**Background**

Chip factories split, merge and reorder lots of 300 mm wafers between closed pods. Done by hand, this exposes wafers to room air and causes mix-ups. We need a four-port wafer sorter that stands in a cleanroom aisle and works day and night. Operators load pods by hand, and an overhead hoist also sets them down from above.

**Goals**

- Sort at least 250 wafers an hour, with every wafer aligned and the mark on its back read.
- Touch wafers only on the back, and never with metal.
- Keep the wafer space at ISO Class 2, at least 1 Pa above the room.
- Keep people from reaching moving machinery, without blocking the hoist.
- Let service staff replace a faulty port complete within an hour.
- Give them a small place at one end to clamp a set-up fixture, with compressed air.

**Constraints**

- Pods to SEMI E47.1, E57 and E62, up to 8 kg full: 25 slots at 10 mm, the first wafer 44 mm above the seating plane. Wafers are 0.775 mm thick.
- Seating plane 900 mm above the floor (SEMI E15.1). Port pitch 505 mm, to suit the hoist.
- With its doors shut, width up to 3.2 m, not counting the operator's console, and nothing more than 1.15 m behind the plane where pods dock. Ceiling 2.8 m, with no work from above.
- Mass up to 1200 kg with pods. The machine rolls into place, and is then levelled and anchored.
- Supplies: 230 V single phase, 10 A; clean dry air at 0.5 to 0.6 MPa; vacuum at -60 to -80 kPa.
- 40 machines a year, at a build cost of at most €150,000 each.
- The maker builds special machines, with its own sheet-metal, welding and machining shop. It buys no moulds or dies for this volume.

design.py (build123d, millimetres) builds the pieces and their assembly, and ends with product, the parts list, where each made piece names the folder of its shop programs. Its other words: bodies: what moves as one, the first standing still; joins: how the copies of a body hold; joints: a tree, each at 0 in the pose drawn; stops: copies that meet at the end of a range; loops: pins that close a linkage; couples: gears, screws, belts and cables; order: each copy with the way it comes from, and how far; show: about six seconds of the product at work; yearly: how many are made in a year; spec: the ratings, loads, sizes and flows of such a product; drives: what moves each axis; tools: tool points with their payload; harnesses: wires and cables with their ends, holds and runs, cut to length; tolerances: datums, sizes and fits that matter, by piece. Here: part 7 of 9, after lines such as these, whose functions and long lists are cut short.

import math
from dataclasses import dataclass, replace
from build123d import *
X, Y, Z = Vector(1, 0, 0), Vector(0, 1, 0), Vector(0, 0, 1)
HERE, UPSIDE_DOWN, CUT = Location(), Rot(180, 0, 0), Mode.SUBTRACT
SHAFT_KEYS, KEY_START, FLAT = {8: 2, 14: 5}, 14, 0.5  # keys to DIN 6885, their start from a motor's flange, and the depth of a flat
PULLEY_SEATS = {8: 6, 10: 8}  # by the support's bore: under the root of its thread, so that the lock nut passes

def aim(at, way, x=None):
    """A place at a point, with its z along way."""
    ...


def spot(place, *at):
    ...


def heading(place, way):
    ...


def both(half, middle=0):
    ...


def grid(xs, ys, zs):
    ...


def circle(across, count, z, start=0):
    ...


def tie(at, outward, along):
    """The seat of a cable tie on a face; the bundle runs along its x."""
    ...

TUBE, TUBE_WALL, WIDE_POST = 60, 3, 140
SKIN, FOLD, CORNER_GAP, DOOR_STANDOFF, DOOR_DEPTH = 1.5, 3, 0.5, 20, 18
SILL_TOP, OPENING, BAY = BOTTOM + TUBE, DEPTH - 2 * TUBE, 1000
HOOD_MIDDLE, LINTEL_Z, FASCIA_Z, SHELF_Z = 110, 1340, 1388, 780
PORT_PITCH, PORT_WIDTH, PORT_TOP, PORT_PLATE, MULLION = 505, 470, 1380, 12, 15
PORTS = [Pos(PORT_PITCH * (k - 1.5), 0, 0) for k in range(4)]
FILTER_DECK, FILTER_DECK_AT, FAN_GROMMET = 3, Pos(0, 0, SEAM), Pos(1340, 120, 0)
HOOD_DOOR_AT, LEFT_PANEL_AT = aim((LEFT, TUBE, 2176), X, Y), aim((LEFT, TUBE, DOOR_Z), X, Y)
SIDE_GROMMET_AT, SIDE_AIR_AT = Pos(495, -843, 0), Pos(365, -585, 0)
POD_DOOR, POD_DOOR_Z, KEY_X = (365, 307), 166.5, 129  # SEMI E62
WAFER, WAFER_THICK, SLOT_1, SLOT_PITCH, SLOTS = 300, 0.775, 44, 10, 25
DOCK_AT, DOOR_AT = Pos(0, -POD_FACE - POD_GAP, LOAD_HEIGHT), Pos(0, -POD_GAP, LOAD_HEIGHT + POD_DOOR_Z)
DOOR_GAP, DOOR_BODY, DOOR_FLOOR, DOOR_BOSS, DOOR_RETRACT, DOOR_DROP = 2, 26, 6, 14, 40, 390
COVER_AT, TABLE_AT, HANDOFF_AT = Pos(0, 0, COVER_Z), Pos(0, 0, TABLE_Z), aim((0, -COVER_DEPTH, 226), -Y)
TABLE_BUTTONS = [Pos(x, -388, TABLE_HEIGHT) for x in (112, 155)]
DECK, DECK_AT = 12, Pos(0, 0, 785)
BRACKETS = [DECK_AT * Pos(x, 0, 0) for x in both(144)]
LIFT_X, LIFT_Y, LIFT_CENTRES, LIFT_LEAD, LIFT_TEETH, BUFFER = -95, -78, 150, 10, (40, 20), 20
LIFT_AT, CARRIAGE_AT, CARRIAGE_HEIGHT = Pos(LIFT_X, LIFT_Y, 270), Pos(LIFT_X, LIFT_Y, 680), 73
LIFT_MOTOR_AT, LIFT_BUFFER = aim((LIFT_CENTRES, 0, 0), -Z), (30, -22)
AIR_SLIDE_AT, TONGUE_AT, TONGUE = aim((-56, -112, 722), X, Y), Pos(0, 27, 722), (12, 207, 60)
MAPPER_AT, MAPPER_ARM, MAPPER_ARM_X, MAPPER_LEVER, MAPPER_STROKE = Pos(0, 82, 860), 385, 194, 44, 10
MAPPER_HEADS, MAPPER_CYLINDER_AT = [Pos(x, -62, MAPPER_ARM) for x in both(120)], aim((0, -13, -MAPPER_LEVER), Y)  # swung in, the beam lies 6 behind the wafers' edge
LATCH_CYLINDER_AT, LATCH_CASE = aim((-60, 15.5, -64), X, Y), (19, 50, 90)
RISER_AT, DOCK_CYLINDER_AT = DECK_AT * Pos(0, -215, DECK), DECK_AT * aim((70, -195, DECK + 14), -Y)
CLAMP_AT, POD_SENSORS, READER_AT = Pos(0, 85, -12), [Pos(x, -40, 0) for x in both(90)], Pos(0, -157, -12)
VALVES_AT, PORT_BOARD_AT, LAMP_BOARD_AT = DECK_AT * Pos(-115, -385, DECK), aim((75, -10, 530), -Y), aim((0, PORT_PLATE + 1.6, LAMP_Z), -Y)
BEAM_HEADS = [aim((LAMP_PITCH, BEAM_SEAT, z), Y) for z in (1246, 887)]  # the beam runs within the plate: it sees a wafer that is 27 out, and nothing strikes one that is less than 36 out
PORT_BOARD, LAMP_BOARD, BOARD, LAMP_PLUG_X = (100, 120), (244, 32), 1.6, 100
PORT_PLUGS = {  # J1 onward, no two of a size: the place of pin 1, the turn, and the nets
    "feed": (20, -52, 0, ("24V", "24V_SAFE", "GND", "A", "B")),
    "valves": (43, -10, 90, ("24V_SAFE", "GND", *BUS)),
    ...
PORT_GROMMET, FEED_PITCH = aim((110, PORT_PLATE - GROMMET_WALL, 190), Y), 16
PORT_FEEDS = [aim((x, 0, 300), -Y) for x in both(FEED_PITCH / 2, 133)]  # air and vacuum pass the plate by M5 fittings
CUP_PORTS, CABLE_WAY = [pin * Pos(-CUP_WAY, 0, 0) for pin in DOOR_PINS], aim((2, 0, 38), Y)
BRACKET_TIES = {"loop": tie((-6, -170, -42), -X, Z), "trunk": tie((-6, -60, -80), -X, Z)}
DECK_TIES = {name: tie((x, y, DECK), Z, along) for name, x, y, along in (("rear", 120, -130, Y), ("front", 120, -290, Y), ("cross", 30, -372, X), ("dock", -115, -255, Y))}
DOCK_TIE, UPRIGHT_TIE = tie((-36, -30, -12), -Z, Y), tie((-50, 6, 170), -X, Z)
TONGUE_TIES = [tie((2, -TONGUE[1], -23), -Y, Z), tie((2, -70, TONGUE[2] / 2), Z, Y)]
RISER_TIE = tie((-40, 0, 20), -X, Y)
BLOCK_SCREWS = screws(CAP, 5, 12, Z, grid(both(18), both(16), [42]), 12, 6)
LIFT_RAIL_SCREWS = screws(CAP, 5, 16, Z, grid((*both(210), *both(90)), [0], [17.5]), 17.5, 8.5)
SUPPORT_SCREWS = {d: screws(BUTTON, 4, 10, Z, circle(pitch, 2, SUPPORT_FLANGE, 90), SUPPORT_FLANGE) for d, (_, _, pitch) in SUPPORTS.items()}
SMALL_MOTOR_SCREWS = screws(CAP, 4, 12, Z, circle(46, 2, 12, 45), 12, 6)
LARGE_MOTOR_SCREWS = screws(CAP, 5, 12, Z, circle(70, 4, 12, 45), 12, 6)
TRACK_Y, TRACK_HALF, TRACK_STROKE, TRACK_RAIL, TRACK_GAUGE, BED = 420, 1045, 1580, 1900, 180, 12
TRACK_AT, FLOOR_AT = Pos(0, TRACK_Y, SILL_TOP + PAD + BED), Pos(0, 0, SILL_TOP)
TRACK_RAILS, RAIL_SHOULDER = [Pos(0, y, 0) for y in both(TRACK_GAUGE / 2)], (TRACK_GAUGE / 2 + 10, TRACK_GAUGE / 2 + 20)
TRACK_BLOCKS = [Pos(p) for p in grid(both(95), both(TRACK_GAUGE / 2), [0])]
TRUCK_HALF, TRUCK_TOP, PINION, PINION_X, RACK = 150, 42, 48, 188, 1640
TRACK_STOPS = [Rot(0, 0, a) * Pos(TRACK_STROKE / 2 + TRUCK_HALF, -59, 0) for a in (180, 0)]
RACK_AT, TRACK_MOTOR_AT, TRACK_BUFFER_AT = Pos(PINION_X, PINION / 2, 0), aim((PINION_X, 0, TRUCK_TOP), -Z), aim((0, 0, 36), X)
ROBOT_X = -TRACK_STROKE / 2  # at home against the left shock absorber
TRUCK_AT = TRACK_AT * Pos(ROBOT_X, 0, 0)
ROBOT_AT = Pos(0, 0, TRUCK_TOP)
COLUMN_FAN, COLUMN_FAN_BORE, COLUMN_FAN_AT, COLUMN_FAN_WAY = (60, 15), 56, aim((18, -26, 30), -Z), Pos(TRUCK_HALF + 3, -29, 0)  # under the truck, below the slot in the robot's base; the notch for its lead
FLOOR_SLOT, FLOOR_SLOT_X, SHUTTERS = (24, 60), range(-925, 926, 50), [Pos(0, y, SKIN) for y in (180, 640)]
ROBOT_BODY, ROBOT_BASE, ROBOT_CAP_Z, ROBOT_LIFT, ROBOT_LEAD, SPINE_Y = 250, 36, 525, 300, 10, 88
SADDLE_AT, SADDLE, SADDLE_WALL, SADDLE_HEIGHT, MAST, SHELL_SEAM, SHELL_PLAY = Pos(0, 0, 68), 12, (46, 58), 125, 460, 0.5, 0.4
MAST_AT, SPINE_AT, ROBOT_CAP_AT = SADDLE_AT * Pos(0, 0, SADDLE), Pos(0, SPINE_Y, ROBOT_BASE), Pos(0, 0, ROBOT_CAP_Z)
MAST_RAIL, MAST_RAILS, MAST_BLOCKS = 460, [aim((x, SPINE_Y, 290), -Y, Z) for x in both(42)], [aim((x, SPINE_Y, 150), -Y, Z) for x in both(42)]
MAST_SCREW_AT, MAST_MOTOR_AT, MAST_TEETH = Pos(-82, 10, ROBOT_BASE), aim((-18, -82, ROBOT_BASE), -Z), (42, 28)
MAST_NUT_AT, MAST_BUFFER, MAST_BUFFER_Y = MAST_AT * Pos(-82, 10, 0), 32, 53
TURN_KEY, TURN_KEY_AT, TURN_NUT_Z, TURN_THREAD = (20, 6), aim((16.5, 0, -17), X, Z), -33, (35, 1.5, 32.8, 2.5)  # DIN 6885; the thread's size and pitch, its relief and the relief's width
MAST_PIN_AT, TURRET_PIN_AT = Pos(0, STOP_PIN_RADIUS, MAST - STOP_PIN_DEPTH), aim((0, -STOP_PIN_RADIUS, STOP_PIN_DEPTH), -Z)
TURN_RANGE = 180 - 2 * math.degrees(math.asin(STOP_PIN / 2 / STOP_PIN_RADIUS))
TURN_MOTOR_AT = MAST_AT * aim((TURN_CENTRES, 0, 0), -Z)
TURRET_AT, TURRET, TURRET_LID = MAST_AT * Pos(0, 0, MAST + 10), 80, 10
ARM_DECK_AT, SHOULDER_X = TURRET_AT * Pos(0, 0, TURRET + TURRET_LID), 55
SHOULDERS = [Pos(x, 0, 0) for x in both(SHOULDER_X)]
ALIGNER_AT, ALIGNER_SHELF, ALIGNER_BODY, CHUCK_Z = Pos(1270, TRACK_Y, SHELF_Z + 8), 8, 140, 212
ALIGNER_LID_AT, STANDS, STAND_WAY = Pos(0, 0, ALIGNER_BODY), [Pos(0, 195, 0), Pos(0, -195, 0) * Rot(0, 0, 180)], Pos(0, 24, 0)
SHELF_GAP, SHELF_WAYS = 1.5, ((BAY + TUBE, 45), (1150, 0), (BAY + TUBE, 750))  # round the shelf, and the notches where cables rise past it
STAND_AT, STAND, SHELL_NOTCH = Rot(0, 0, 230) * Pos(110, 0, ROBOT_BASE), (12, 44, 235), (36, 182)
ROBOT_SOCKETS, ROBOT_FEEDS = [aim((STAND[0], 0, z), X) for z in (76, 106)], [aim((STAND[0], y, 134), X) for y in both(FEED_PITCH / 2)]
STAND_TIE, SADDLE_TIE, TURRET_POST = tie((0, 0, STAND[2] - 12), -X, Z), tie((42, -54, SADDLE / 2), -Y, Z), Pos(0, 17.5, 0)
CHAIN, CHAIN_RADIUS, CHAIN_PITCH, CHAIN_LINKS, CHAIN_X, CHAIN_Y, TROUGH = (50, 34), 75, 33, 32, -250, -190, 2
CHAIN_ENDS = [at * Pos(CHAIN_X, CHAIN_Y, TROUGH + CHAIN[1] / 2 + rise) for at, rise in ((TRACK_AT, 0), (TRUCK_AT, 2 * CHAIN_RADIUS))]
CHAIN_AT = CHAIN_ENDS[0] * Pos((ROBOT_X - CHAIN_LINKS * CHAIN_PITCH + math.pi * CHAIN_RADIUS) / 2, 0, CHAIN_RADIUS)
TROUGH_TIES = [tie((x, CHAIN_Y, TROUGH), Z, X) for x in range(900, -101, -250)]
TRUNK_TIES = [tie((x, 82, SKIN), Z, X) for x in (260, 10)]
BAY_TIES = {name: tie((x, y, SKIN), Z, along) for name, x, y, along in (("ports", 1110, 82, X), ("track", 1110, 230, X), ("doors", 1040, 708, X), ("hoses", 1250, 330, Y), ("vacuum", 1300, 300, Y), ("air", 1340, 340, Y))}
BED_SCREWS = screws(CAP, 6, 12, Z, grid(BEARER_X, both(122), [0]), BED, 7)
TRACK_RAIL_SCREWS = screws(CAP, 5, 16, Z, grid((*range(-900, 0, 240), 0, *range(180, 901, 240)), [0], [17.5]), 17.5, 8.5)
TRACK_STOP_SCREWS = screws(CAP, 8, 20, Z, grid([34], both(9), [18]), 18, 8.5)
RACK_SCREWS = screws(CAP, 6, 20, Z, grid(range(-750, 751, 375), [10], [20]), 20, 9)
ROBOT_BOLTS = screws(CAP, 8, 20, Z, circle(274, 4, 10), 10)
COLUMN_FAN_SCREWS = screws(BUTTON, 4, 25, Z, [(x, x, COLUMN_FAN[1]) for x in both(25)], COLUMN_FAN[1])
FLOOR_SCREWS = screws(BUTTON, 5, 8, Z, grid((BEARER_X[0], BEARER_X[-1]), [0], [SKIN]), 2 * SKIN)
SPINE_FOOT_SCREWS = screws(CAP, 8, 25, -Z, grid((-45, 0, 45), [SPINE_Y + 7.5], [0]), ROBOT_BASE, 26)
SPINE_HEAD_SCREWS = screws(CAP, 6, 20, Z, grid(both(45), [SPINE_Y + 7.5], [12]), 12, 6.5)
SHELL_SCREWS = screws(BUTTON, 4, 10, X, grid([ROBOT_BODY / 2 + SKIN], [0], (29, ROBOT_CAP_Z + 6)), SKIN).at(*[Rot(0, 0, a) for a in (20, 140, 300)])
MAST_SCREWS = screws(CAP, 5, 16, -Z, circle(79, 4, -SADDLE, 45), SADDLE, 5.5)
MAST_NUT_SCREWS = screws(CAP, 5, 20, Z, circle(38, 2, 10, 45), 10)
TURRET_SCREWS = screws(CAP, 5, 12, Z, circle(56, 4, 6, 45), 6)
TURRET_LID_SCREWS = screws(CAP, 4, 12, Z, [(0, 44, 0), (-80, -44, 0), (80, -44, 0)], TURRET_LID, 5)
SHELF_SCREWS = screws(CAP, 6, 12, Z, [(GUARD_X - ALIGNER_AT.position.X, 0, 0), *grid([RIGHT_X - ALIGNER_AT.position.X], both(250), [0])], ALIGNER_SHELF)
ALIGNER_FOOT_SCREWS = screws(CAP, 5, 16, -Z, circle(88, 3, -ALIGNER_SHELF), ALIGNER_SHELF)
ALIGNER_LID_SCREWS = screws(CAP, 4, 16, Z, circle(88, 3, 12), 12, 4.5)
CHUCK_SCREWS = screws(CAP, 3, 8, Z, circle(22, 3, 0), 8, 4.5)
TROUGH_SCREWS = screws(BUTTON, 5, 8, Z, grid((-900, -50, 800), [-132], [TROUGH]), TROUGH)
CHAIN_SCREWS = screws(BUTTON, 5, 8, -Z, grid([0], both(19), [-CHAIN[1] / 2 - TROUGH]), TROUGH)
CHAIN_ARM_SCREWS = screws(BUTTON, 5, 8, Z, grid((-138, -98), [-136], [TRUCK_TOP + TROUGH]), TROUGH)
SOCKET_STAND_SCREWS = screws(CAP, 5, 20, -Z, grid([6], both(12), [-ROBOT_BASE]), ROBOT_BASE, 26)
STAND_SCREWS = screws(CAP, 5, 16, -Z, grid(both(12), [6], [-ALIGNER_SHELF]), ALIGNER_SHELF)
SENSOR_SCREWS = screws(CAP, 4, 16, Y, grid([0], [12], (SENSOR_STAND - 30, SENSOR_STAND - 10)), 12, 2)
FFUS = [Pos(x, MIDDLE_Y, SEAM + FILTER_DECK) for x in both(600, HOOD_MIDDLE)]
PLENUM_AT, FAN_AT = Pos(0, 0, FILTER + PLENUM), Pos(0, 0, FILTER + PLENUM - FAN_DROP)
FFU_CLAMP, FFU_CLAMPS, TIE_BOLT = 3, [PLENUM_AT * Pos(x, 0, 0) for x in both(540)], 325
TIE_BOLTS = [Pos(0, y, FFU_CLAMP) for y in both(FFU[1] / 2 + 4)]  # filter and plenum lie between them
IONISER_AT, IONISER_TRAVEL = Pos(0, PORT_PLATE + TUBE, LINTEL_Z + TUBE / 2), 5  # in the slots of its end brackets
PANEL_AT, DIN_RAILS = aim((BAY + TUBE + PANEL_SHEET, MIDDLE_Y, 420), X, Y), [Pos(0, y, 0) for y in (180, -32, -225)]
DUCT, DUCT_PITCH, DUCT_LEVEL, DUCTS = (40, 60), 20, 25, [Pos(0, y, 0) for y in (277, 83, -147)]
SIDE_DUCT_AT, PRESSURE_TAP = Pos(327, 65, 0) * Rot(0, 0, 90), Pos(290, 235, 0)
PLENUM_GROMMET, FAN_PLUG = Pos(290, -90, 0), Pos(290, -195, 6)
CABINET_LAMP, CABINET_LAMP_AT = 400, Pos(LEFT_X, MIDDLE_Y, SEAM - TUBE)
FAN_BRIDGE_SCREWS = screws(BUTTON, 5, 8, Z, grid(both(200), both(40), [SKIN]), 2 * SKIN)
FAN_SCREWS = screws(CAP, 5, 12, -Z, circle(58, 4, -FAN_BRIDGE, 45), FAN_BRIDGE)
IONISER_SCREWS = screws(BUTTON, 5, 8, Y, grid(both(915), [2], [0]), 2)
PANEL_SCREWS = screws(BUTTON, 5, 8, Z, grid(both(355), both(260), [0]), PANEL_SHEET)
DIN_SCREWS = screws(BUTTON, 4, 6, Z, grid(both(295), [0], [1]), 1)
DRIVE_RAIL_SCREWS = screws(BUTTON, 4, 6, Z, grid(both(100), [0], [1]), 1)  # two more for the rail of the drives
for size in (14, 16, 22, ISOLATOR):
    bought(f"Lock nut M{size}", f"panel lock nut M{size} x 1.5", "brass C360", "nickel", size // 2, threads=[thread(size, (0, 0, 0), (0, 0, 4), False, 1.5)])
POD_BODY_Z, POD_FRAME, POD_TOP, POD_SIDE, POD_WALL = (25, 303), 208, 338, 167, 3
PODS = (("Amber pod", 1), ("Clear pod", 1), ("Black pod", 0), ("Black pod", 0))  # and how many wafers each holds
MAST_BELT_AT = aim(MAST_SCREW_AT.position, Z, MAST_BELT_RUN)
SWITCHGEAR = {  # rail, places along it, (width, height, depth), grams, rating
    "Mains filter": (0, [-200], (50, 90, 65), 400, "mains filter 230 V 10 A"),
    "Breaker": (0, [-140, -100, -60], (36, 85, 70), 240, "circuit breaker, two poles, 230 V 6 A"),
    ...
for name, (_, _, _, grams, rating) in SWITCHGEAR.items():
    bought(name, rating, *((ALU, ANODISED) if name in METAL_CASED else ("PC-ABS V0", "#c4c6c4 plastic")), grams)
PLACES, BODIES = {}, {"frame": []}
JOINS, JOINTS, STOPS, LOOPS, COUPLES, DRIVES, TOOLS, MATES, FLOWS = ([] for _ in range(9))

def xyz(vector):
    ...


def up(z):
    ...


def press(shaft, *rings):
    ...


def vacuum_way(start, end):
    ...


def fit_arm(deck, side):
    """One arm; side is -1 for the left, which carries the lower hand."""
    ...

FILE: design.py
def fit_robot(truck):
    robot = truck.aside(ROBOT_AT)
    robot.put("Robot spine", SPINE_AT)
    robot.put_all("Mast rail", MAST_RAILS, Z * 20)
    robot.screw(LIFT_RAIL_SCREWS.at(*MAST_RAILS))
    lift = robot.joint("slide", "robot lift", MAST_AT, Z, (0, ROBOT_LIFT))
    lift.put_all("Guide block", MAST_BLOCKS, -X * 140)
    saddle = lift.put("Saddle", SADDLE_AT, -Y * 20)
    lift.screw(BLOCK_SCREWS.at(*MAST_BLOCKS))
    mast = lift.on(MAST_AT)
    turn, turn_rotor = mast.joint("hinge", "turn", HERE, Z, both(TURN_RANGE)), lift.joint("hinge", "turn motor", TURN_MOTOR_AT, -Z)
    tube = mast.aside()
    housing = tube.put("Mast")
    rings = tube.bearing("6008", turn, HERE, -Z * 20, housing), tube.bearing("6008", turn, up(MAST - 15), Z * 20, housing)
    mast_pin = tube.put("Stop pin", MAST_PIN_AT, Z * 20, press=housing)
    mast.mount("mast", tube, -Y * 100)
    turn.drive(lift.unit("Turn motor", "Turn motor shaft", turn_rotor, TURN_MOTOR_AT, -Z * 40), 6.5, 10, 300)  # the drive limits the torque to what the belt bears
    lift.screw(MAST_SCREWS.at(MAST_AT), SMALL_MOTOR_SCREWS.at(TURN_MOTOR_AT))
    press(turn.put("Hollow shaft", HERE, Z * (MAST + 40)), *rings)
    turn.put("Turn key", TURN_KEY_AT, Z * 5, -X * 50)
    large, small = turn.put("Turn pulley", HERE, -Z * 50), turn_rotor.pulley("Pulley 20T", TURN_MOTOR_AT * up(13), 8)
    turn.put("Shaft nut", up(TURN_NUT_Z) * UPSIDE_DOWN, Z * 20)  # set with thread locker
    turn_rotor.follow(turn, small, large, belt=mast.belt("Turn belt", up(-31)))

    screw, rotor = robot.joint("hinge", "mast screw", MAST_SCREW_AT, Z), robot.joint("hinge", "mast motor", MAST_MOTOR_AT, -Z)
    foot = robot.aside()
    foot.put("Robot base")
    foot.unit("Mast support", "Mast support rings", screw, MAST_SCREW_AT, Z * 30)
    foot.screw(SUPPORT_SCREWS[10].at(MAST_SCREW_AT))
    lift.stop(0, saddle, foot.put("Tall buffer", Pos(0, MAST_BUFFER_Y, ROBOT_BASE), Z * 20))
    robot.mount("robot base", foot, -Z * 40)
    lift.drive(robot.unit("Mast motor", "Mast motor shaft", rotor, MAST_MOTOR_AT, -Z * 40), 520, 1500, 330, brake=True)
    robot.screw(SPINE_FOOT_SCREWS, LARGE_MOTOR_SCREWS.at(MAST_MOTOR_AT))
    spindle, nut = robot.step([screw.on(MAST_SCREW_AT).copy("Mast screw"), lift.on(MAST_NUT_AT).copy("Mast nut")], Z * 100)
    lift.screw(MAST_NUT_SCREWS.at(MAST_NUT_AT))
    large, small = screw.pulley("Pulley 42T", MAST_SCREW_AT * aim((0, 0, -13), -Z), PULLEY_SEATS[10] - 2 * FLAT, X * 20, Z * 40), rotor.pulley("Pulley 28T", MAST_MOTOR_AT * up(13), 14, X * 11, Z * 40)
    screw.follow(lift, spindle, nut, ratio=-360 / ROBOT_LEAD, unit=True)
    rotor.follow(screw, small, large, belt=robot.belt("Mast belt", MAST_BELT_AT * up(-31)))
    robot.put("Socket stand", STAND_AT, X * 40)
    robot.screw(SOCKET_STAND_SCREWS.at(STAND_AT))
    robot.on(STAND_AT).put_all("Robot socket", ROBOT_SOCKETS, Z * 20)
    loom = Harness(robot, "robot")
    head = robot.aside(ROBOT_CAP_AT)
    upper_ring = head.bearing("6000", screw, MAST_SCREW_AT * up(-ROBOT_BASE), -Z * 20, head.put("Robot cap"))
    lift.stop(ROBOT_LIFT, saddle, head.put("Tall buffer", Pos(0, MAST_BUFFER_Y) * UPSIDE_DOWN, Z * 20))
    press(spindle, upper_ring)
    robot.mount("robot cap", head, Z * 80)
    robot.screw(SPINE_HEAD_SCREWS.at(ROBOT_CAP_AT))
    robot.put("Robot shell", HERE, Z * 560)
    robot.screw(SHELL_SCREWS)

    turret = robot.on(body=turn.body)
    box = turret.aside(TURRET_AT)
    turret_pin = box.put("Stop pin", TURRET_PIN_AT, Z * 20, press=box.put("Turret"))
    turret.mount("turret", box, Z * 20)
    for end in both(TURN_RANGE):
        turn.stop(end, turret_pin, mast_pin)
    turret.screw(TURRET_SCREWS.at(TURRET_AT))
    deck = turret.aside(ARM_DECK_AT)
    deck.put("Turret lid")
    hands = [fit_arm(deck, side) for side in (-1, 1)]
    turret.mount("arms", deck, Z * 90)
    turret.screw(TURRET_LID_SCREWS.at(ARM_DECK_AT))
    wire_robot(loom)
    truck.mount("robot", robot, Z * 30)
    truck.screw(ROBOT_BOLTS.at(ROBOT_AT), singly=True)
    return hands


def fit_track(shop):
    shop.put("Floor", FLOOR_AT, Z * 15, -X * 2300)
    shop.on(FLOOR_AT).put_all("Floor shutter", SHUTTERS, Z * 15, -X * 2300)
    shop.screw(FLOOR_SCREWS.at(*SHUTTERS).at(FLOOR_AT))
    track = shop.on(TRACK_AT)
    track.put("Track bed", HERE, -X * 2300)
    track.put_all("Track rail", TRACK_RAILS, Z * 30)
    rack = track.put("Track rack", RACK_AT, Z * 30)
    track.screw(BED_SCREWS, TRACK_RAIL_SCREWS.at(*TRACK_RAILS), RACK_SCREWS.at(RACK_AT))
    trough = shop.aside()
    trough.put("Chain trough", TRACK_AT)
    trough.step([trough.on(CHAIN_ENDS[0]).copy("Chain bracket"), trough.on(CHAIN_AT).copy("Energy chain")], Z * 40)
    trough.screw(CHAIN_SCREWS.at(CHAIN_ENDS[0]))
    shop.mount("chain trough", trough, Z * 40)
    track.screw(TROUGH_SCREWS)
    ends = both(TRACK_STROKE / 2, -ROBOT_X)
    truck = shop.on(TRUCK_AT).joint("slide", "track", HERE, X, ends)
    truck.put_all("Guide block", TRACK_BLOCKS, -X * 310)
    bench = truck.aside()
    plate = bench.put("Truck")
    rotor = bench.joint("hinge", "track motor", TRACK_MOTOR_AT, -Z)
    truck.drive(bench.unit("Track motor", "Track motor shaft", rotor, TRACK_MOTOR_AT, -Z * 50), 250, 750, 1500, brake=True)
    bench.screw(LARGE_MOTOR_SCREWS.at(TRACK_MOTOR_AT))
    bench.put("Column fan", COLUMN_FAN_AT, Z * 20)
    bench.screw(COLUMN_FAN_SCREWS.at(COLUMN_FAN_AT))
    rotor.follow(truck, rotor.pulley("Track pinion", TRACK_MOTOR_AT * up(13), 14), rack, ratio=360 / (math.pi * PINION), unit=True)
    truck.mount("truck", bench, Z * 50)
    truck.screw(BLOCK_SCREWS.at(*TRACK_BLOCKS))
    for end, place in zip(ends, TRACK_STOPS):
        stop = track.on(place)
        stop.put("Track stop", HERE, Z * 30)
        stop.screw(TRACK_STOP_SCREWS)
        truck.stop(end, plate, stop.put("Shock absorber", TRACK_BUFFER_AT, Z * 110))
    return truck


def fit_chain_arm(shop):
    arm = shop.aside(body="track")
    arm.put("Chain arm", TRUCK_AT)
    arm.put("Chain bracket", CHAIN_ENDS[1] * UPSIDE_DOWN, Z * 20)
    arm.screw(CHAIN_SCREWS.at(CHAIN_ENDS[1] * UPSIDE_DOWN))
    shop.mount("chain arm", arm, Z * 40)
    shop.on(TRUCK_AT, "track").screw(CHAIN_ARM_SCREWS)


def fit_aligner(shop):
    bench = shop.aside(ALIGNER_AT)
    bench.put("Aligner shelf")
    bench.put("Aligner housing", HERE, Z * 20)
    head = bench.aside(ALIGNER_LID_AT)
    head.put("Aligner lid")
    spindle = head.joint("hinge", "aligner", HERE, Z)
    spindle.drive(head.unit("Aligner motor", "Aligner motor shaft", spindle, HERE, -Z * 40), 1.4, 4, 720)
    head.screw(SMALL_MOTOR_SCREWS)
    spindle.put("Chuck spindle", HERE, Z * 30)
    spindle.set_screw(HERE, 22, 4)
    top = spindle.on(up(CHUCK_Z - ALIGNER_BODY))
    chuck = top.put("Chuck", HERE, Z * 20)
    top.screw(CHUCK_SCREWS)
    bench.mount("aligner head", head, Z * 120)
    bench.put_all("Sensor stand", STANDS, Y * 20)
    bench.put("Edge sensor", STANDS[0], Z * 110)
    bench.put("Mark reader", STANDS[1], Z * 110)
    bench.screw(ALIGNER_FOOT_SCREWS, ALIGNER_LID_SCREWS.at(ALIGNER_LID_AT), STAND_SCREWS.at(*STANDS), SENSOR_SCREWS.at(*STANDS))
    shop.mount("aligner", bench, Y * 90 + Z * 50, X * 520)
    shop.turned_in(Pos(0, TUBE + SHELF_GAP, SHELF_Z + ALIGNER_SHELF), X, 40)  # tilted, it passes between the posts
    shop.screw(SHELF_SCREWS.at(ALIGNER_AT), singly=True)
    TOOLS.append({"on": chuck, "at": top.point(), "payload_kg": 0.13})
    MATES.append([chuck, "wafer chuck 300", top.point(), top.way(Z)])
    vacuum_way(top.point(0, 0, -2), head.point(0, 0, -108))
    return top, chuck


def fit_fan_filter_units(shop):
    """Filters and plenums go in and out through the back of the hood."""
    shop.put("Grommet", FILTER_DECK_AT * FAN_GROMMET, Z * 20, snap="Filter deck-1")
    for n, place in enumerate(FFUS, 1):
        bench = shop.aside(place)
        plenum = bench.put("Plenum", PLENUM_AT * UPSIDE_DOWN)
        bench.put("Plenum grommet", PLENUM_AT * PLENUM_GROMMET, Z * 20, snap=plenum)
        cradle = bench.aside()
        cradle.put("Fan bridge", PLENUM_AT)
        fan = cradle.joint("hinge", f"fan {n}", FAN_AT, Z)
        fan.drive(cradle.unit("Fan motor", "Impeller", fan, FAN_AT, Z * 200), 0.9, 1.3, 9000)
        cradle.screw(FAN_SCREWS.at(FAN_AT))
        bench.mount(f"fan {n}", cradle, -Z * 230)
        bench.put("Inlet ring", PLENUM_AT, Z * 50)
        bench.screw(FAN_BRIDGE_SCREWS.at(PLENUM_AT))
        wire_plenum(bench, n)
        bench.put("Prefilter", PLENUM_AT, Z * 20, rests=plenum)
        deck = shop.on(place)
        MATES.append([deck.put("Final filter", HERE, Y * 700, rests="Filter deck-1"), "FFU", deck.point(), deck.way(-Z)])
        shop.mount(f"plenum {n}", bench, Y * 700)
        deck.put_all("Filter clamp", FFU_CLAMPS, Y * 700)
        deck.put_all("Tie bolt", [clamp * bolt for clamp in FFU_CLAMPS for bolt in TIE_BOLTS], Z * (TIE_BOLT + 5))


def fit_electrics(shop):
    panel = shop.on(PANEL_AT)
    plate = panel.put("Electrical plate", HERE, X * 800)
    panel.screw(PANEL_SCREWS, singly=True)
    rails = panel.put_all("DIN rail", DIN_RAILS, Z * 20)
    panel.screw(DIN_SCREWS.at(*DIN_RAILS), DRIVE_RAIL_SCREWS.at(DIN_RAILS[1]))
    for name, (rail, xs, *_) in SWITCHGEAR.items():
        panel.put_all(name, [DIN_RAILS[rail] * Pos(x, 0, 0) for x in xs], Z * 20, snap=rails[rail])
    panel.put_all("Duct", DUCTS, Z * 80, glue=plate)
    panel.put("Side duct", SIDE_DUCT_AT, Z * 80, glue=plate)
    for wire in (wire_panel, wire_track, wire_aligner):
        wire(shop)
    shop.put("Cabinet lamp", CABINET_LAMP_AT, -Z * 30, glue="Cross tube-1")
    shop.put("Ioniser", IONISER_AT, Y * 30)
    shop.screw(IONISER_SCREWS.at(IONISER_AT))


def load_pods(shop):
    """The pods are set on their pins with the port doors drawn back. Those that hold wafers give their door to the port; the empty ones keep it."""
    middle, riders = sum(POD_BODY_Z) / 2, ("door", "latch", "left key", "right key", "mapper", "mapper arms")
    doors = [copy for n in range(1, len(PODS) + 1) for body in riders for copy in BODIES[f"{body} {n}"]]
    fittings = {
        "Amber pod": [("Pod flange", HERE), *[("Pod handle", aim((side * POD_SIDE, 40, middle), X * side)) for side in (-1, 1)]],
        "Clear pod": [("Box grip", aim((side * POD_SIDE, -5, middle), X * side)) for side in (-1, 1)],
        "Black pod": [("Card holder", aim((-POD_SIDE, 52, middle), -X))],
    }
    for n, (piece, wafers) in enumerate(PODS, 1):
        pod = shop.aside(PORTS[n - 1] * DOCK_AT, f"dock {n}")
        shell = pod.copy(piece)
        pod.step([shell, *[pod.on(place).copy(fitting) for fitting, place in fittings[piece]]])
        pod.put_all("Wafer", [up(SLOT_1 + SLOT_PITCH * k) for k in range(wafers)], Y * 330, rests=shell)
        pod.on(body=f"door {n}" if wafers else None).put("Pod door", DOCK_AT.inverse() * DOOR_AT, Y * 30)
        shop.steps.append({"group": f"pod {n}", "steps": pod.steps})
    shop.step([f"@pod {n}" for n in range(1, len(PODS) + 1)], Z * 25, -Y * 400)
    shop.steps[-1]["aside"] = dict.fromkeys(doors, xyz(Y * DOOR_RETRACT))


HARNESSES, FINE, SMALL_HOSE, HOSE, MAIN_HOSE = [], "AWG26 flex", (3, 2), (4, 2.5), (8, 5)
SENSOR_LEADS = {2: 2, 3: 2.2, 4: 3.5, 5: 2.6, 6: 3.8}  # cores, and the size over a thin PUR jacket
ENCODER_LEAD, ROBOT_PAIR, BUS_PAIR = ("2x2x0.14 screened robot cable", 4), ("1x2x0.14 screened robot cable", 2.9), ("1x2x0.25 screened bus cable", 4)  # twisted pairs under a braid
DRAINS = {"PE": "grey", "GND": "grey 0.08 mm2"}
SERVO_TAIL, SERVO_PLUGS = 55, 15  # from a drive's sockets to the end of a motor cable's jacket, and between its two plugs
PHASES, BRAKE, ENCODER, SUPPLY = ("U", "V", "W", "PE"), ("BRAKE+", "BRAKE-"), ("5V", "0V", "DATA+", "DATA-"), ("24V", "GND")
COLOURS = {"24V": "brown", "+24V": "brown", "SAFE": "orange", "+5V": "red", "5V": "red", "GND": "blue", "0V": "blue", "A": "white", "B": "green", "L": "brown", "N": "blue"}
COLOURS |= {"U": "red", "V": "white", "PE": "green-yellow", "DATA+": "yellow", "DATA-": "green", "SCREEN": "grey"}


def last(piece, back=0):
    return f"{piece}-{len(PLACES[piece]) - back}"


def nets_of(owner, *groups):
    return [net if net == "PE" else f"{owner}_{net}" for group in groups for net in group]


def colour_of(net):
    return COLOURS.get(net.split("_")[-1], "black")


def current_of(net, amps):
    """Supplies and motor phases carry the load, and a brake 0.3 A; encoders and signals draw little."""
    kind = net.split("_")[-1]
    return amps if kind in ("L", "N", "U", "V", "W", *SUPPLY) else 0.3 if kind in BRAKE else 0.1 * (net not in ("PE", "SCREEN"))

class Harness:
    """Leads that are laid together after a bench's last step. Each wire takes the next free pin at its ends."""

    def __init__(self, bench, name, braided=False):
        self.bench, self.braided = bench, braided
        self.ends, self.holds, self.runs, self.wires, self.cables, self.pins = {}, {}, [], [], [], {}
        HARNESSES.append({"name": name, "after": bench.steps[-1]["put"][-1], "ends": self.ends, "holds": self.holds, "runs": self.runs, "wires": self.wires, "cables": self.cables})

    def end(self, name, on, by, frame, at, out, **more):
        bench = self.bench.on(frame)
        more = {"row": heading(aim(at, out), X), **({"fitted_in_place": True} if by in ("fitting", "spring") else {}), **more}
        self.ends[name] = {"on": on} if on else {}
        self.ends[name] |= {"by": by, "at": bench.point(*at), "out": bench.way(out), **{key: bench.way(v) if isinstance(v, Vector) else v for key, v in more.items()}}

    def hold(self, name, seat, d, **how):
        bench = self.bench.on(seat)
        self.holds[name] = {**how, "at": bench.point(0, 0, d / 2), "along": bench.way(X)}
        return name

    def tie(self, name, on, seat, d):
        return self.hold(name, seat, d, tie=on)

    def clip(self, name, on, seat, d):
        """A self-adhesive cable clip."""
        return self.hold(name, seat, d, by="tape", on=on)

    def clips(self, name, on, points, outward, along, d):
        return [self.clip(f"{name} {k}", on, tie(at, outward, along), d) for k, at in enumerate(points, 1)]

    def fork(self, name, at, along):
        self.holds[name] = {"at": self.bench.point(*at), "along": self.bench.way(along)}
        return name

    def run(self, start, *via, **how):
        """A stretch with a free length lies as it springs; one without is dressed along its points. A braid goes from hold to hold."""
        length, points = None, []
        for step in via:
            if isinstance(step, str):
                braid = {"cover": "braid"} if self.braided and start in self.holds and step in self.holds else {}
                self.runs.append({"via": [start, length or 0, *points, step], "dressed": length is None, **braid, **how})
                start, length, points = step, None, []
            elif isinstance(step, (tuple, Vector)):
                points.append(self.bench.point(*step))
            else:
                length = step

    def pin(self, end, net):
        """Two wires of a net share a twin ferrule, and the drain or earth wires at a socket share a contact."""
        taken = self.pins.setdefault(end, [])
        if net in taken and (net == "SCREEN" or self.ends[end].get("by") in ("ferrule", "solder")):
            return str(taken.index(net) + 1)
        taken.append(net)
        return str(len(taken))

    def wire(self, start, end, nets, size=FINE, amps=0.1):
        self.wires += [[net, f"{start}.{self.pin(start, net)}", f"{end}.{self.pin(end, net)}", f"{size} {colour_of(net)}", current_of(net, amps)] for net in nets]

    def cable(self, start, end, kind, d, nets=(), amps=0.1):
        """A screen that has no contact of its own is drained at both ends with the earth core, or else with the ground core."""
        cores = [[net, self.pin(start, net), self.pin(end, net), colour_of(net) + HEAVY_CORES.get(net, ""), current_of(net, amps)] for net in nets]
        if "screened" in kind and "SCREEN" not in nets:
            cores.append(next([net, near, far, DRAINS[net], 0] for net, near, far, *_ in cores if net in DRAINS))
        self.cables.append({"kind": kind, "d": d, "from": start, "to": end, **({"cores": cores} if cores else {"amps": amps})})

    def hose(self, start, end, size=SMALL_HOSE, count=1):
        self.cables += [{"kind": "PU hose {}x{}".format(*size), "d": size[0], "from": start, "to": end}] * count


def plug_in(harness, plug, *loads):
    """Wires a plug of the port board to loads (end, number of cores). Its contacts go into the housing after threading."""
    nets, kind = iter(PORT_PLUGS[plug][3]), "robot cable" if plug in ("dock", "door") else "cable"
    harness.ends[plug] = {"board": last("Port board"), "ref": f"J{list(PORT_PLUGS).index(plug) + 1}", "fitted_in_place": True}
    for end, count in loads:
        cores = [next(nets) for _ in range(count)]
        lay = f"{count // 2}x2x0.08 screened" if "A" in cores else f"{count}x0.08"
        harness.cable(plug, end, f"{lay} {kind}", SENSOR_LEADS[count], cores)


def wire_table(loom):
    """From the board and the supplies through the deck to the dock's cylinder, the keys and the valves."""
    valves, cylinder = last("Port valves"), last("Dock cylinder")
    loom.end("feeds", last("Port plate"), "fitting", PORT_FEEDS[0], (FEED_PITCH / 2, 0, 0), Z, pitch=FEED_PITCH)
    loom.end("inlets", valves, "fitting", VALVES_AT, (40, 12, 14), X, pitch=10)
    loom.end("coils", valves, "JST XH 6", VALVES_AT, (40, 0, 38), X)
    loom.end("outlets", valves, "fitting", VALVES_AT, (0, 25, 14), Y, pitch=6)
    loom.end("dock air", cylinder, "fitting", DOCK_CYLINDER_AT, (18, 0, -12), X, row=Z, pitch=8)
    loom.end("dock reeds", cylinder, "lead", DOCK_CYLINDER_AT, (0, 14, -50), Y)
    for k, place in enumerate(TABLE_BUTTONS):
        loom.end(f"key {k + 1}", last("Table button", 1 - k), "JST PH 3", TABLE_AT * place, (0, 0, -22), -Z, keyed="label")
    loom.clip("riser foot", last("Port plate"), tie((145, 0, 480), -Y, Z), 8)
    loom.fork("side plugs", (122, -55, 600), Z)
    loom.fork("board", (132, -60, 660), Z)
    loom.tie("trunk", last("Table bracket"), BRACKETS[1] * BRACKET_TIES["trunk"], 13)
    for name, seat in DECK_TIES.items():
        loom.tie(f"deck {name}", last("Table deck"), DECK_AT * seat, 8 if name == "dock" else 13)
    loom.fork("hub", (-115, -305, 812), Y)
    loom.run("door", 135, (60, -45, 590), "board")
    loom.run("dock", 106, "board")
    loom.run("valves", (119, -58, 526), "side plugs")
    loom.run("table", "side plugs", "board")
    loom.run("feeds", 215, (135, -38, 345), "riser foot", 200, (145, -20, 560), "board", 45.5, "trunk", 170, (124, -62, 785), (120, -90, 808), "deck rear")
    loom.run("deck rear", 161, "deck front", 145, (98, -352, 803), "deck cross", 180, (-40, -350, 806), (-100, -335, 810), "hub")
    loom.run("deck rear", (112, -150, 820), (85, -145, 838), "dock reeds")
    loom.run("deck front", 125, (112, -210, 815), "dock air")
    loom.run("deck front", (128, -385, 803), "key 1")
    loom.run("deck front", (160, -385, 803), "key 2")
    loom.run("deck cross", "coils")
    loom.run("deck cross", 110, "inlets")
    loom.run("outlets", 57, "hub")
    plug_in(loom, "valves", ("coils", 6))
    plug_in(loom, "table", ("dock reeds", 3), ("key 1", 3), ("key 2", 3))
    loom.hose("feeds", "inlets", HOSE, 2)
    loom.hose("outlets", "dock air", count=2)


def wire_dock(loom):
    """A flat loop takes the dock's stroke."""
    clamp = last("Clamp actuator")
    loom.end("clamp air", clamp, "fitting", DOCK_AT * CLAMP_AT, (0, -22, -10), -Y, pitch=6)
    loom.end("clamp reeds", clamp, "lead", DOCK_AT * CLAMP_AT, (-22, 0, -10), -X)
    loom.end("reader", last("Tag reader"), "JST XH 4", DOCK_AT * READER_AT, (16, 44, -5), Y)
    for k, place in enumerate(POD_SENSORS):
        loom.end(f"pod {k + 1}", last("Pod sensor", 1 - k), "lead", DOCK_AT * place, (0, 4, -19), Y)
    loom.tie("riser", last("Dock riser"), RISER_AT * RISER_TIE, 8)
    loom.tie("plate", last("Dock plate"), DOCK_AT * DOCK_TIE, 8)
    loom.run("hub", 54, "deck dock", 205, (-115, -190, 806), (-80, -155, 812), "riser", 120, (-40, -245, 850), "plate", 112, (-5, -150, 878), "clamp air")
    loom.run("plate", 124, (-42, -100, 880), "clamp reeds")
    loom.run("plate", 170, (-10, -166, 880), (16, -200, 882), "reader")
    loom.run("plate", 84, (-65, -172, 882), "pod 1")
    loom.run("plate", 162, (-15, -172, 884), (75, -175, 884), "pod 2")
    plug_in(loom, "dock", ("pod 1", 3), ("pod 2", 3), ("clamp reeds", 3), ("reader", 4))
    loom.hose("outlets", "clamp air", count=2)


def wire_door(loom):
    """A hanging loop takes the door's drop; tongue and upright lead on to the latch and the mapper."""
    slide, latch, mapper, frame, tongue = map(last, ("Air slide body", "Latch cylinder", "Mapper cylinder", "Mapper frame", "Door tongue"))
    loom.end("slide air", slide, "fitting", AIR_SLIDE_AT, (45, 39, 34), -X, row=Z, pitch=6)
    loom.end("slide reeds", slide, "lead", AIR_SLIDE_AT, (45, 37, 20), -X, row=Z)
    loom.end("mapper air", mapper, "fitting", MAPPER_AT * MAPPER_CYLINDER_AT, (-13, 0, -15), -X, row=Z, pitch=8)
    loom.end("mapper reeds", mapper, "JST PH 3", MAPPER_AT * MAPPER_CYLINDER_AT, (0, 13, -8), Y, keyed="length")
    loom.end("latch air", latch, "fitting", DOOR_AT * LATCH_CYLINDER_AT, (0, -LATCH_CASE[1] / 2, -83), -Y, row=Z, pitch=6)
    loom.end("latch reeds", latch, "JST PH 3", DOOR_AT * LATCH_CYLINDER_AT, (0, -LATCH_CASE[1] / 2, -70), -Y, keyed="length")
    loom.end("cups", last("Port door"), "fitting", DOOR_AT * CUP_PORTS[1], (-2, 0, -DOOR_BOSS - 2), -X)
    for k, place in enumerate(MAPPER_HEADS):
        loom.end(f"map {k + 1}", last("Mapper head", 1 - k), "lead", MAPPER_AT * place, (0, 4, -2), Y)
    loom.tie("loop", last("Table bracket", 1), BRACKETS[0] * BRACKET_TIES["loop"], 12)
    loom.tie("nose", tongue, TONGUE_AT * TONGUE_TIES[0], 12)
    loom.clip("back", tongue, TONGUE_AT * tie((0, -150, TONGUE[2] / 2), Z, Y), 12)
    loom.tie("root", tongue, TONGUE_AT * TONGUE_TIES[1], 10)
    loom.fork("neck", (-30, 58, 772), -X)
    loom.tie("upright", last("Door upright"), TONGUE_AT * UPRIGHT_TIE, 8)
    loom.fork("window", (-112, 15, 948), -X)
    loom.tie("spindle", last("Mapper spindle"), MAPPER_AT * tie((-150, 0, 4), Z, X), 4)
    legs = [loom.clip(f"leg {z}", frame, MAPPER_AT * tie((-MAPPER_ARM_X, 2, z), X, Z), 4) for z in (45, 340)]
    left, right = [loom.clip(f"bar {side}", frame, MAPPER_AT * tie((x, 2, MAPPER_ARM), -Z, X), 4) for side, x in (("left", -150), ("right", 87))]
    loom.run("hub", 215, (-150, -240, 820), (-161, -185, 812), "loop")
    loom.run("loop", 720, (-156, -170, 500), (-77, -178, 415), (2, -185, 500), "nose")
    loom.run("nose", 105, (2, -170, 742), "back", 85, "root", 130, (2, 10, 760), (2, 42, 760), "neck", 145, (-60, 50, 800), (-58, 36, 850), "upright")
    loom.run("back", 65, (-10, -95, 764), "slide air")
    loom.run("back", 77, (-2, -108, 764), (-36, -85, 762), "slide reeds")
    loom.run("neck", 82, (-48, 60, 797), "mapper air")
    loom.run("neck", 51, (-5, 64, 784), "mapper reeds")
    loom.run("upright", 100, (-62, 38, 925), (-84, 28, 945), "window", 47, "latch air")
    loom.run("window", 39, "latch reeds")
    loom.run("window", 37, "cups")
    loom.run("upright", 160, (-70, 60, 850), "spindle", 68, legs[0], 296, legs[1], 74, (-182, 84, 1233), left, 238, right)
    loom.run(right, 80, (120, 70, 1243), "map 2")
    loom.run(left, 78, (-120, 70, 1243), "map 1")
    plug_in(loom, "door", ("slide reeds", 3), ("latch reeds", 3), ("mapper reeds", 3), ("map 1", 2), ("map 2", 3))
    for end in ("slide air", "latch air", "mapper air"):
        loom.hose("outlets", end, count=2)
    loom.hose("outlets", "cups")


def link_cups(door, n):
    """From a tee on the lower cup to the upper one; the bench is in the door's frame."""
    link, leaf = Harness(door, f"port {n} cups"), last("Port door")
    link.end("lower", leaf, "fitting", CUP_PORTS[1], (2, 0, -DOOR_BOSS - 2), X)
    link.end("upper", leaf, "fitting", CUP_PORTS[0], (0, -2, -DOOR_BOSS - 2), -Y)
    link.clip("floor", leaf, tie((0, DOOR_FLOOR, -80), Y, X), 3)
    link.clip("cover", f"Door cover-{n}", tie((62, DOOR_BODY, -20), -Y, Z), 3)
    link.run("lower", 88, (-54, 14, -94), (-44, 11, -81), "floor", 112, (45, 12, -78), (60, 20, -55), "cover", 130, "upper")
    link.hose("lower", "upper")


def wire_head(port, n):
    """Through the grommet and up beside the door to the beam heads and the lamps, with a branch to the handoff sensor."""
    loom, plate, edge = Harness(port, f"port {n} head", braided=True), last("Port plate"), POD_DOOR[0] / 2 + 11
    loom.ends["lamps"] = {"board": last("Lamp board"), "ref": "J1"}
    loom.end("link", f"Handoff sensor-{n}", "JST XH 4", HANDOFF_AT, (0, -10, -20), -Z)
    for k, place in enumerate(BEAM_HEADS):
        loom.end(f"beam {k + 1}", last("Beam head", 1 - k), "lead", place, (4.5, 0, 3), X)
    outside = loom.clips("outside", plate, grid([108], [0], (370, 235)), -Y, Z, 6)
    inside = loom.clips("inside", plate, grid([edge], [PORT_PLATE], (260, 560, 860, 1040, 1215)), Y, Z, 5)
    low, high = [loom.clip(name, plate, tie((x, PORT_PLATE, head.position.Z), Y, X), 3) for name, x, head in (("sill", 90, BEAM_HEADS[1]), ("brow", 78, BEAM_HEADS[0]))]
    loom.run("head", (55, -46, 470), outside[0])
    loom.run("handoff", 165, (90, -52, 455), *outside, (116, -4, 196), (116, 20, 196), (150, 17, 200), *inside, (edge, 16, 1240), (LAMP_PLUG_X, 17, 1240), "lamps")
    loom.run(inside[2], (edge - 4, 14, 887), low, (64, 13.5, 887), "beam 2")
    loom.run(inside[-1], (edge - 10, 13.5, 1232), (104, 13.5, 1232), high, "beam 1")
    loom.run(outside[1], 380, (135, -40, 150), (70, -160, 140), "link", cover="sleeve")
    plug_in(loom, "head", ("lamps", 5), ("beam 1", 2), ("beam 2", 3))
    plug_in(loom, "handoff", ("link", 4))


ROBOT_POWER = [*nets_of("LIFT", PHASES, BRAKE), *nets_of("TURN", PHASES[:3])]
POWER_PINS, SIGNAL_PINS = circle(11, 8, 0), circle(5.5, 6, 0) + circle(11, 11, 0)  # the power contacts stand 4.2 apart, round the earth
POWER_PINS.insert(ROBOT_POWER.index("PE"), (0, 0, 0))
REACH_SUPPLIES, REACH_BUSES = [[nets_of(arm, pair) for arm in ("LOWER", "UPPER")] for pair in (SUPPLY, ("A", "B"))]
HEAVY_CORES = {net: " 0.5 mm2" for pair in REACH_SUPPLIES for net in pair}
ROBOT_SIGNALS = ["SCREEN", *nets_of("LIFT", ENCODER), *nets_of("TURN", ENCODER), *REACH_SUPPLIES[0], *REACH_BUSES[0], *REACH_SUPPLIES[1], *REACH_BUSES[1]]


def wire_robot(loom):
    """A standing loop takes the lift, and the length of the hollow shaft takes the turn. The screens go on through the signal socket to the drive's earth."""
    stand, turret = "Socket stand-1", "Turret-1"
    for k, (name, pins) in enumerate((("power", POWER_PINS), ("signals", SIGNAL_PINS))):
        back = STAND_AT * ROBOT_SOCKETS[k] * up(-STAND[0])
        loom.end(name, f"Robot socket-{k + 1}", "solder", back, (0, 0, 0), -Z, pins={str(n): loom.bench.on(back).point(*pin) for n, pin in enumerate(pins, 1)})
    loom.end("vacuum", stand, "fitting", STAND_AT * ROBOT_FEEDS[0], (FEED_PITCH / 2, 0, -STAND[0]), -Z, pitch=FEED_PITCH)
    for name, plug, at in (("lift", "Mini-Fit 2x2", (16, 5)), ("lift brake", "Micro-Fit 2x1", (0, 12)), ("lift encoder", "Micro-Fit 2x3", (0, -2))):
        loom.end(name, "Mast motor-1", plug, MAST_MOTOR_AT, (*at, -135), -Z)
    loom.end("turn", "Turn motor-1", "M17", TURN_MOTOR_AT, (10, 21, -66), Y, exit=Z)
    for k, place in enumerate(SHOULDERS):
        side = 2 * k - 1
        loom.end(f"reach {k + 1}", f"Reach actuator-{k + 1}", "JST XH 5", ARM_DECK_AT * place, (-30 * side, -22, -60), -X * side, exit=Z, keyed="label")
        loom.end(f"hand {k + 1}", f"Shoulder shaft-{k + 1}", "fitting", ARM_DECK_AT * place, (0, 0, -9), -Z)
    loom.tie("stand", stand, STAND_AT * STAND_TIE, 12)
    loom.tie("saddle", "Saddle-1", SADDLE_AT * SADDLE_TIE, 12)
    loom.tie("turret", turret, TURRET_AT * TURRET_POST * tie((0, -3.5, 22), -Y, Z), 9)
    deck = TURRET_AT.position.Z
    loom.fork("sockets", spot(STAND_AT, -20, 0, 172), Z)
    loom.run("power", spot(STAND_AT, -26, 0, 82), "sockets", cover="twisted")
    loom.run("signals", 88, spot(STAND_AT, -22, 0, 122), "sockets", 54, "stand")
    loom.run("vacuum", 54, "sockets")
    loom.run("sockets", 120, (-30, -80, 240), "lift")
    loom.run("sockets", 112, (-38, -84, 238), "lift brake")
    loom.run("sockets", 125, (-36, -72, 246), "lift encoder")
    loom.run("stand", 430, (-60, -75, 300), (-12, -74, 345), (42, -60, 280), "saddle", cover="braid")
    loom.run("saddle", 142, (44, -60, 58), (68, -58, 45), (94, -56, 75), "turn")
    loom.run("saddle", 688, (40, -56, 30), (21, -30, 14), (2, -3, 35), (0, 0, 300), (0, 0, deck - 10), "turret")
    loom.wire("power", "lift", nets_of("LIFT", PHASES), "AWG24 flex 600 V", 1.4)
    loom.wire("power", "lift brake", nets_of("LIFT", BRAKE), "AWG24 flex 600 V")
    loom.wire("power", "turn", nets_of("TURN", PHASES), "AWG24 flex 600 V", 1.4)
    for motor, end in (("LIFT", "lift encoder"), ("TURN", "turn")):
        loom.cable("signals", end, *ENCODER_LEAD, ["SCREEN", *nets_of(motor, ENCODER)])
    for k, side in ((1, -1), (2, 1)):
        loom.run("turret", 108, (8 * side, -6, deck + 72), f"reach {k}")
        loom.run("turret", 210, (-4 * side, -4, deck + 58), (5 * side, -22, deck + 35), (30 * side, -10, deck + 11), (SHOULDER_X * side, 0, deck + 28), f"hand {k}")
        loom.wire("signals", f"reach {k}", REACH_SUPPLIES[k - 1], "AWG22 flex", 1.3)
        loom.cable("signals", f"reach {k}", *ROBOT_PAIR, ["SCREEN", *REACH_BUSES[k - 1]])
        loom.hose("vacuum", f"hand {k}")


def link_hose(bench, name, start, end, clip):
    """Carries the vacuum along a link of an arm; ends and clip are (piece, place)."""
    hose = Harness(bench, f"{name} hose")
    for key, (piece, place) in (("in", start), ("out", end)):
        hose.end(key, piece, "fitting", place, (0, 0, 0), Z)
    hose.hose("in", "out")
    hose.clip("clip", *clip, SMALL_HOSE[0])
    return hose


def on_gear(harness, name, piece, by, along, side, step=False, copy=1, **more):
    """An end on the upper (1) or lower (-1) side of a unit on the electrical plate, on the step in front of that, or on its face (0)."""
    rail, places, (_, high, deep), *_ = SWITCHGEAR[piece]
    at = (along, side * 0.3 * high, 0.85 * deep) if step else (along, side * high / 2, DUCT_LEVEL) if side else (along, 0, deep)
    harness.end(name, f"{piece}-{copy}", by, PANEL_AT * DIN_RAILS[rail] * Pos(places[copy - 1], 0, 0), at, Y * side if side else Z, **more)
    return name


def servo_cable(harness, motor, drive, along, side, kind, d, mm2, nets, amps):
    """The jacket ends before the drive. Phases and earth go to a plug for 600 V, brake and encoder to one of their own. Gives the jacket's end."""
    rail, (x,), (_, high, deep), *_ = SWITCHGEAR[drive]
    tail, phases = f"{motor} tail", [net for net in nets if net.split("_")[-1] in PHASES]
    others = [net for net in nets if net not in phases]
    harness.end(tail, None, "strip", PANEL_AT * DIN_RAILS[rail], (x + along, side * (0.3 * high + SERVO_TAIL), 0.85 * deep), Y * side)
    harness.ends[tail]["along"] = harness.ends[tail].pop("out")
    harness.cable(tail, motor, kind, d, nets, amps)
    for name, plug, cores, size, shift in (("phases", "Mini-Fit", phases, f"{mm2} mm2 600 V", -1), ("signals", "Micro-Fit", others, FINE, 1)):
        end = on_gear(harness, f"{motor} {name}", drive, f"{plug} 2x{math.ceil(len(cores) / 2)}", along + shift * SERVO_PLUGS / 2, side, True, keyed="label", fitted_in_place=True)
        harness.run(tail, end, cover="twisted")
        harness.wire(tail, end, cores, size, amps)
    return tail


def wire_track(shop):
    """From the robot's drive along the trough and through the chain to the truck."""
    loom, truck, stand = Harness(shop, "track"), TRUCK_AT.position, TRUCK_AT * ROBOT_AT * STAND_AT
    for k, name in enumerate(("power", "signals")):
        loom.end(name, f"Robot socket-{k + 1}", "M17", stand * ROBOT_SOCKETS[k], (0, 0, 16), Z, keyed="insert")
    loom.end("vacuum", "Socket stand-1", "fitting", stand * ROBOT_FEEDS[0], (FEED_PITCH / 2, 0, 0), Z, pitch=FEED_PITCH)
    loom.end("motor", "Track motor-1", "M17", TRUCK_AT * TRACK_MOTOR_AT, (0, 30, -150), Y, keyed="insert")
    loom.hose(on_gear(loom, "valves", "Vacuum valves", "fitting", -15, -1, True, pitch=10), "vacuum", HOSE, 2)
    ties = [loom.tie(f"trough {k}", "Chain trough-1", TRACK_AT * seat, 18) for k, seat in enumerate(TROUGH_TIES, 1)]
    fixed, moving = [loom.hold(f"chain end {k}", at, 0, by=f"Chain bracket-{k}") for k, at in enumerate(CHAIN_ENDS, 1)]
    loom.clip("arm", "Chain arm-1", TRUCK_AT * tie((-142, -TRUCK_HALF - 6, 98), -Y, X), 9)
    loom.clip("shell", "Robot shell-1", TRUCK_AT * ROBOT_AT * tie((0, -ROBOT_BODY / 2 - SKIN, 75), -Y, X), 9)
    loom.tie("bay", "Floor-1", FLOOR_AT * BAY_TIES["track"], 18)
    for name, along, length, *cable in (
        ("motor", -85, 235, "6x0.5+2x2x0.14 hybrid chain cable 600 V, pairs screened", 8.5, 0.5, nets_of("TRACK", PHASES, BRAKE, ENCODER), 2.6),
        ("power", -35, 260, "9x0.34 screened chain cable 600 V", 7.6, 0.34, ROBOT_POWER, 1.4),
    ):
        loom.run(servo_cable(loom, name, "Robot drive", along, -1, *cable), length, (1190, 340 + along / 2, 205), "bay")
    loom.run(on_gear(loom, "signals out", "Robot drive", "D-sub 25", 25, -1, True, fitted_in_place=True), 315, (1190, 352, 205), "bay")
    loom.cable("signals out", "signals", "6x2x0.14+4x0.5 screened chain cable", 8.5, ROBOT_SIGNALS, 1.3)
    loom.end("fan", "Column fan-1", "lead", TRUCK_AT * COLUMN_FAN_AT, (COLUMN_FAN[0] / 2, 10, 3), X)
    loom.clip("flank", "Robot shell-1", TRUCK_AT * ROBOT_AT * Rot(0, 0, -45) * tie((ROBOT_BODY / 2 + SKIN, 0, 60), X, Y), 4)
    loom.clip("truck", "Truck-1", TRUCK_AT * tie((95, -36, 30), -Z, X), 4)
    loom.holds["truck"]["after"] = "Column fan-1"
    loom.run(on_gear(loom, "fan fuse", "Terminal strip", "spring", 90, -1, pitch=5.2), 235, (1090, 340, 135), (1150, 320, 128), (1165, 255, 130), "bay")
    loom.run("shell", 106, "flank", 185, *[spot(TRUCK_AT * COLUMN_FAN_WAY, x, 0, z) for x, z in ((0, 62), (0, 36), (-2, 20), (-20, 12))], "truck", 49, "fan")
    loom.cable("fan fuse", "fan", "2x0.25 chain cable", 3.8, SUPPLY)
    loom.run("valves", 325, (1150, 400, 132), (1190, 290, 130), "bay")
    loom.run("bay", 213, ties[0], *[step for hold in ties[1:] for step in (251, hold)], 151, fixed, cover="ties")
    loom.run(fixed, CHAIN_LINKS * CHAIN_PITCH, moving, chain=True)
    for name, length in (("power", 150), ("signals", 155), ("vacuum", 220)):
        loom.run(moving, length, name)
    loom.run(moving, 141, "arm", 148, "shell", 280, truck + (150, -165, 170), "motor")


def wire_ports(shop):
    """A trunk on the floor brings each port its motor cable, its feed, air and vacuum, and goes on to the side frame's union."""
    loom, level = Harness(shop, "port trunk"), SILL_TOP + SKIN
    on_gear(loom, "terminals", "Terminal strip", "spring", 40, 0, pitch=5.2)
    on_gear(loom, "air", "Air regulator", "fitting", -8, -1, True, pitch=6)
    on_gear(loom, "vacuum", "Vacuum valves", "fitting", 18, -1, True, pitch=6)
    behind = loom.tie("bay", "Floor-1", FLOOR_AT * BAY_TIES["ports"], 30)
    loom.tie("hoses", "Floor-1", FLOOR_AT * BAY_TIES["hoses"], 15)
    loom.run("terminals", 368, (1200, 240, 180), (1205, 110, 145), behind, cover="ties")
    loom.run("air", 340, (1180, 560, 132), "hoses", 360, (1240, 130, level + 8), behind, cover="ties")
    loom.run("vacuum", 260, (1180, 470, 132), "hoses", cover="ties")
    for n, place in reversed(list(enumerate(PORTS, 1))):
        x, across = place.position.X, math.hypot(MAIN_HOSE[0], 15 * math.sqrt(n))
        loom.end(f"motor {n}", f"Lift motor-{n}", "M17", place * LIFT_AT * LIFT_MOTOR_AT, (19, 0, -104), X, exit=Z, keyed="length")
        loom.end(f"feeds {n}", f"Port plate-{n}", "fitting", place * PORT_FEEDS[0], (FEED_PITCH / 2, 0, -PORT_PLATE), -Z, pitch=FEED_PITCH)
        loom.ends[f"board {n}"] = {"board": f"Port board-{n}", "ref": "J1", "keyed": "length"}
        drive = servo_cable(loom, f"motor {n}", "Port drive", 75 - 30 * n, -1, "6x0.25+2x2x0.14 hybrid servo cable 600 V, pairs screened", 7, 0.25, nets_of(f"DOOR{n}", PHASES, BRAKE, ENCODER), 0.9)
        branch = loom.tie(f"branch {n}", "Floor-1", FLOOR_AT * place * TRUNK_TIES[0], across)
        inside = loom.clip(f"inside {n}", f"Drive plate-{n}", place * LIFT_AT * tie((LIFT_CENTRES + 28, 25, -6), X, Z), 13)
        loom.run(drive, 266 - 14 * n, (1178, 170 - 18 * n, 200), "bay")
        loom.run(behind, 93 if n == len(PORTS) else 256, branch, cover="ties")
        loom.run(branch, 330, (x + 140, 72, 170), (x + 106, 10, 186), (x + 98, -32, 205), inside, 110, f"motor {n}")
        loom.run(inside, 265, (x + 108, -55, 360), (x + 104, -78, 440), f"board {n}")
        loom.run(branch, 280, (x + 165, 85, 220), (x + 135, 50, 293), f"feeds {n}")
        behind = loom.tie(f"trunk {n}", "Floor-1", FLOOR_AT * place * TRUNK_TIES[1], math.hypot(MAIN_HOSE[0], 15 * math.sqrt(n - 1)))
        loom.run(branch, 251, behind, cover="ties")
        loom.cable("terminals", f"board {n}", "3x0.25+1x2x0.25 screened bus cable", 6, PORT_PLUGS["feed"][3], 0.7)
        for source in ("air", "vacuum"):
            loom.hose(source, f"feeds {n}", HOSE)
    loom.end("side", "Bulkhead union-3", "fitting", LEFT_PANEL_AT * SIDE_AIR_AT, (0, 0, 18), Z)
    corner = loom.clip("corner", "Front wide post-1", tie((-BAY - 40, TUBE, 300), Y, Z), MAIN_HOSE[0])
    loom.clip("floor", "Floor-1", tie((-930, 82, level), Z, X), MAIN_HOSE[0])
    loom.run(behind, 184, "floor", 240, (-1020, 70, 150), corner, 540, (-1045, 150, 450), (-1070, 390, 420), "side")
    loom.run(on_gear(loom, "side air", "Air regulator", "fitting", 18, -1, True), 360, (1180, 580, 134), "hoses")
    loom.hose("side air", "side", MAIN_HOSE)
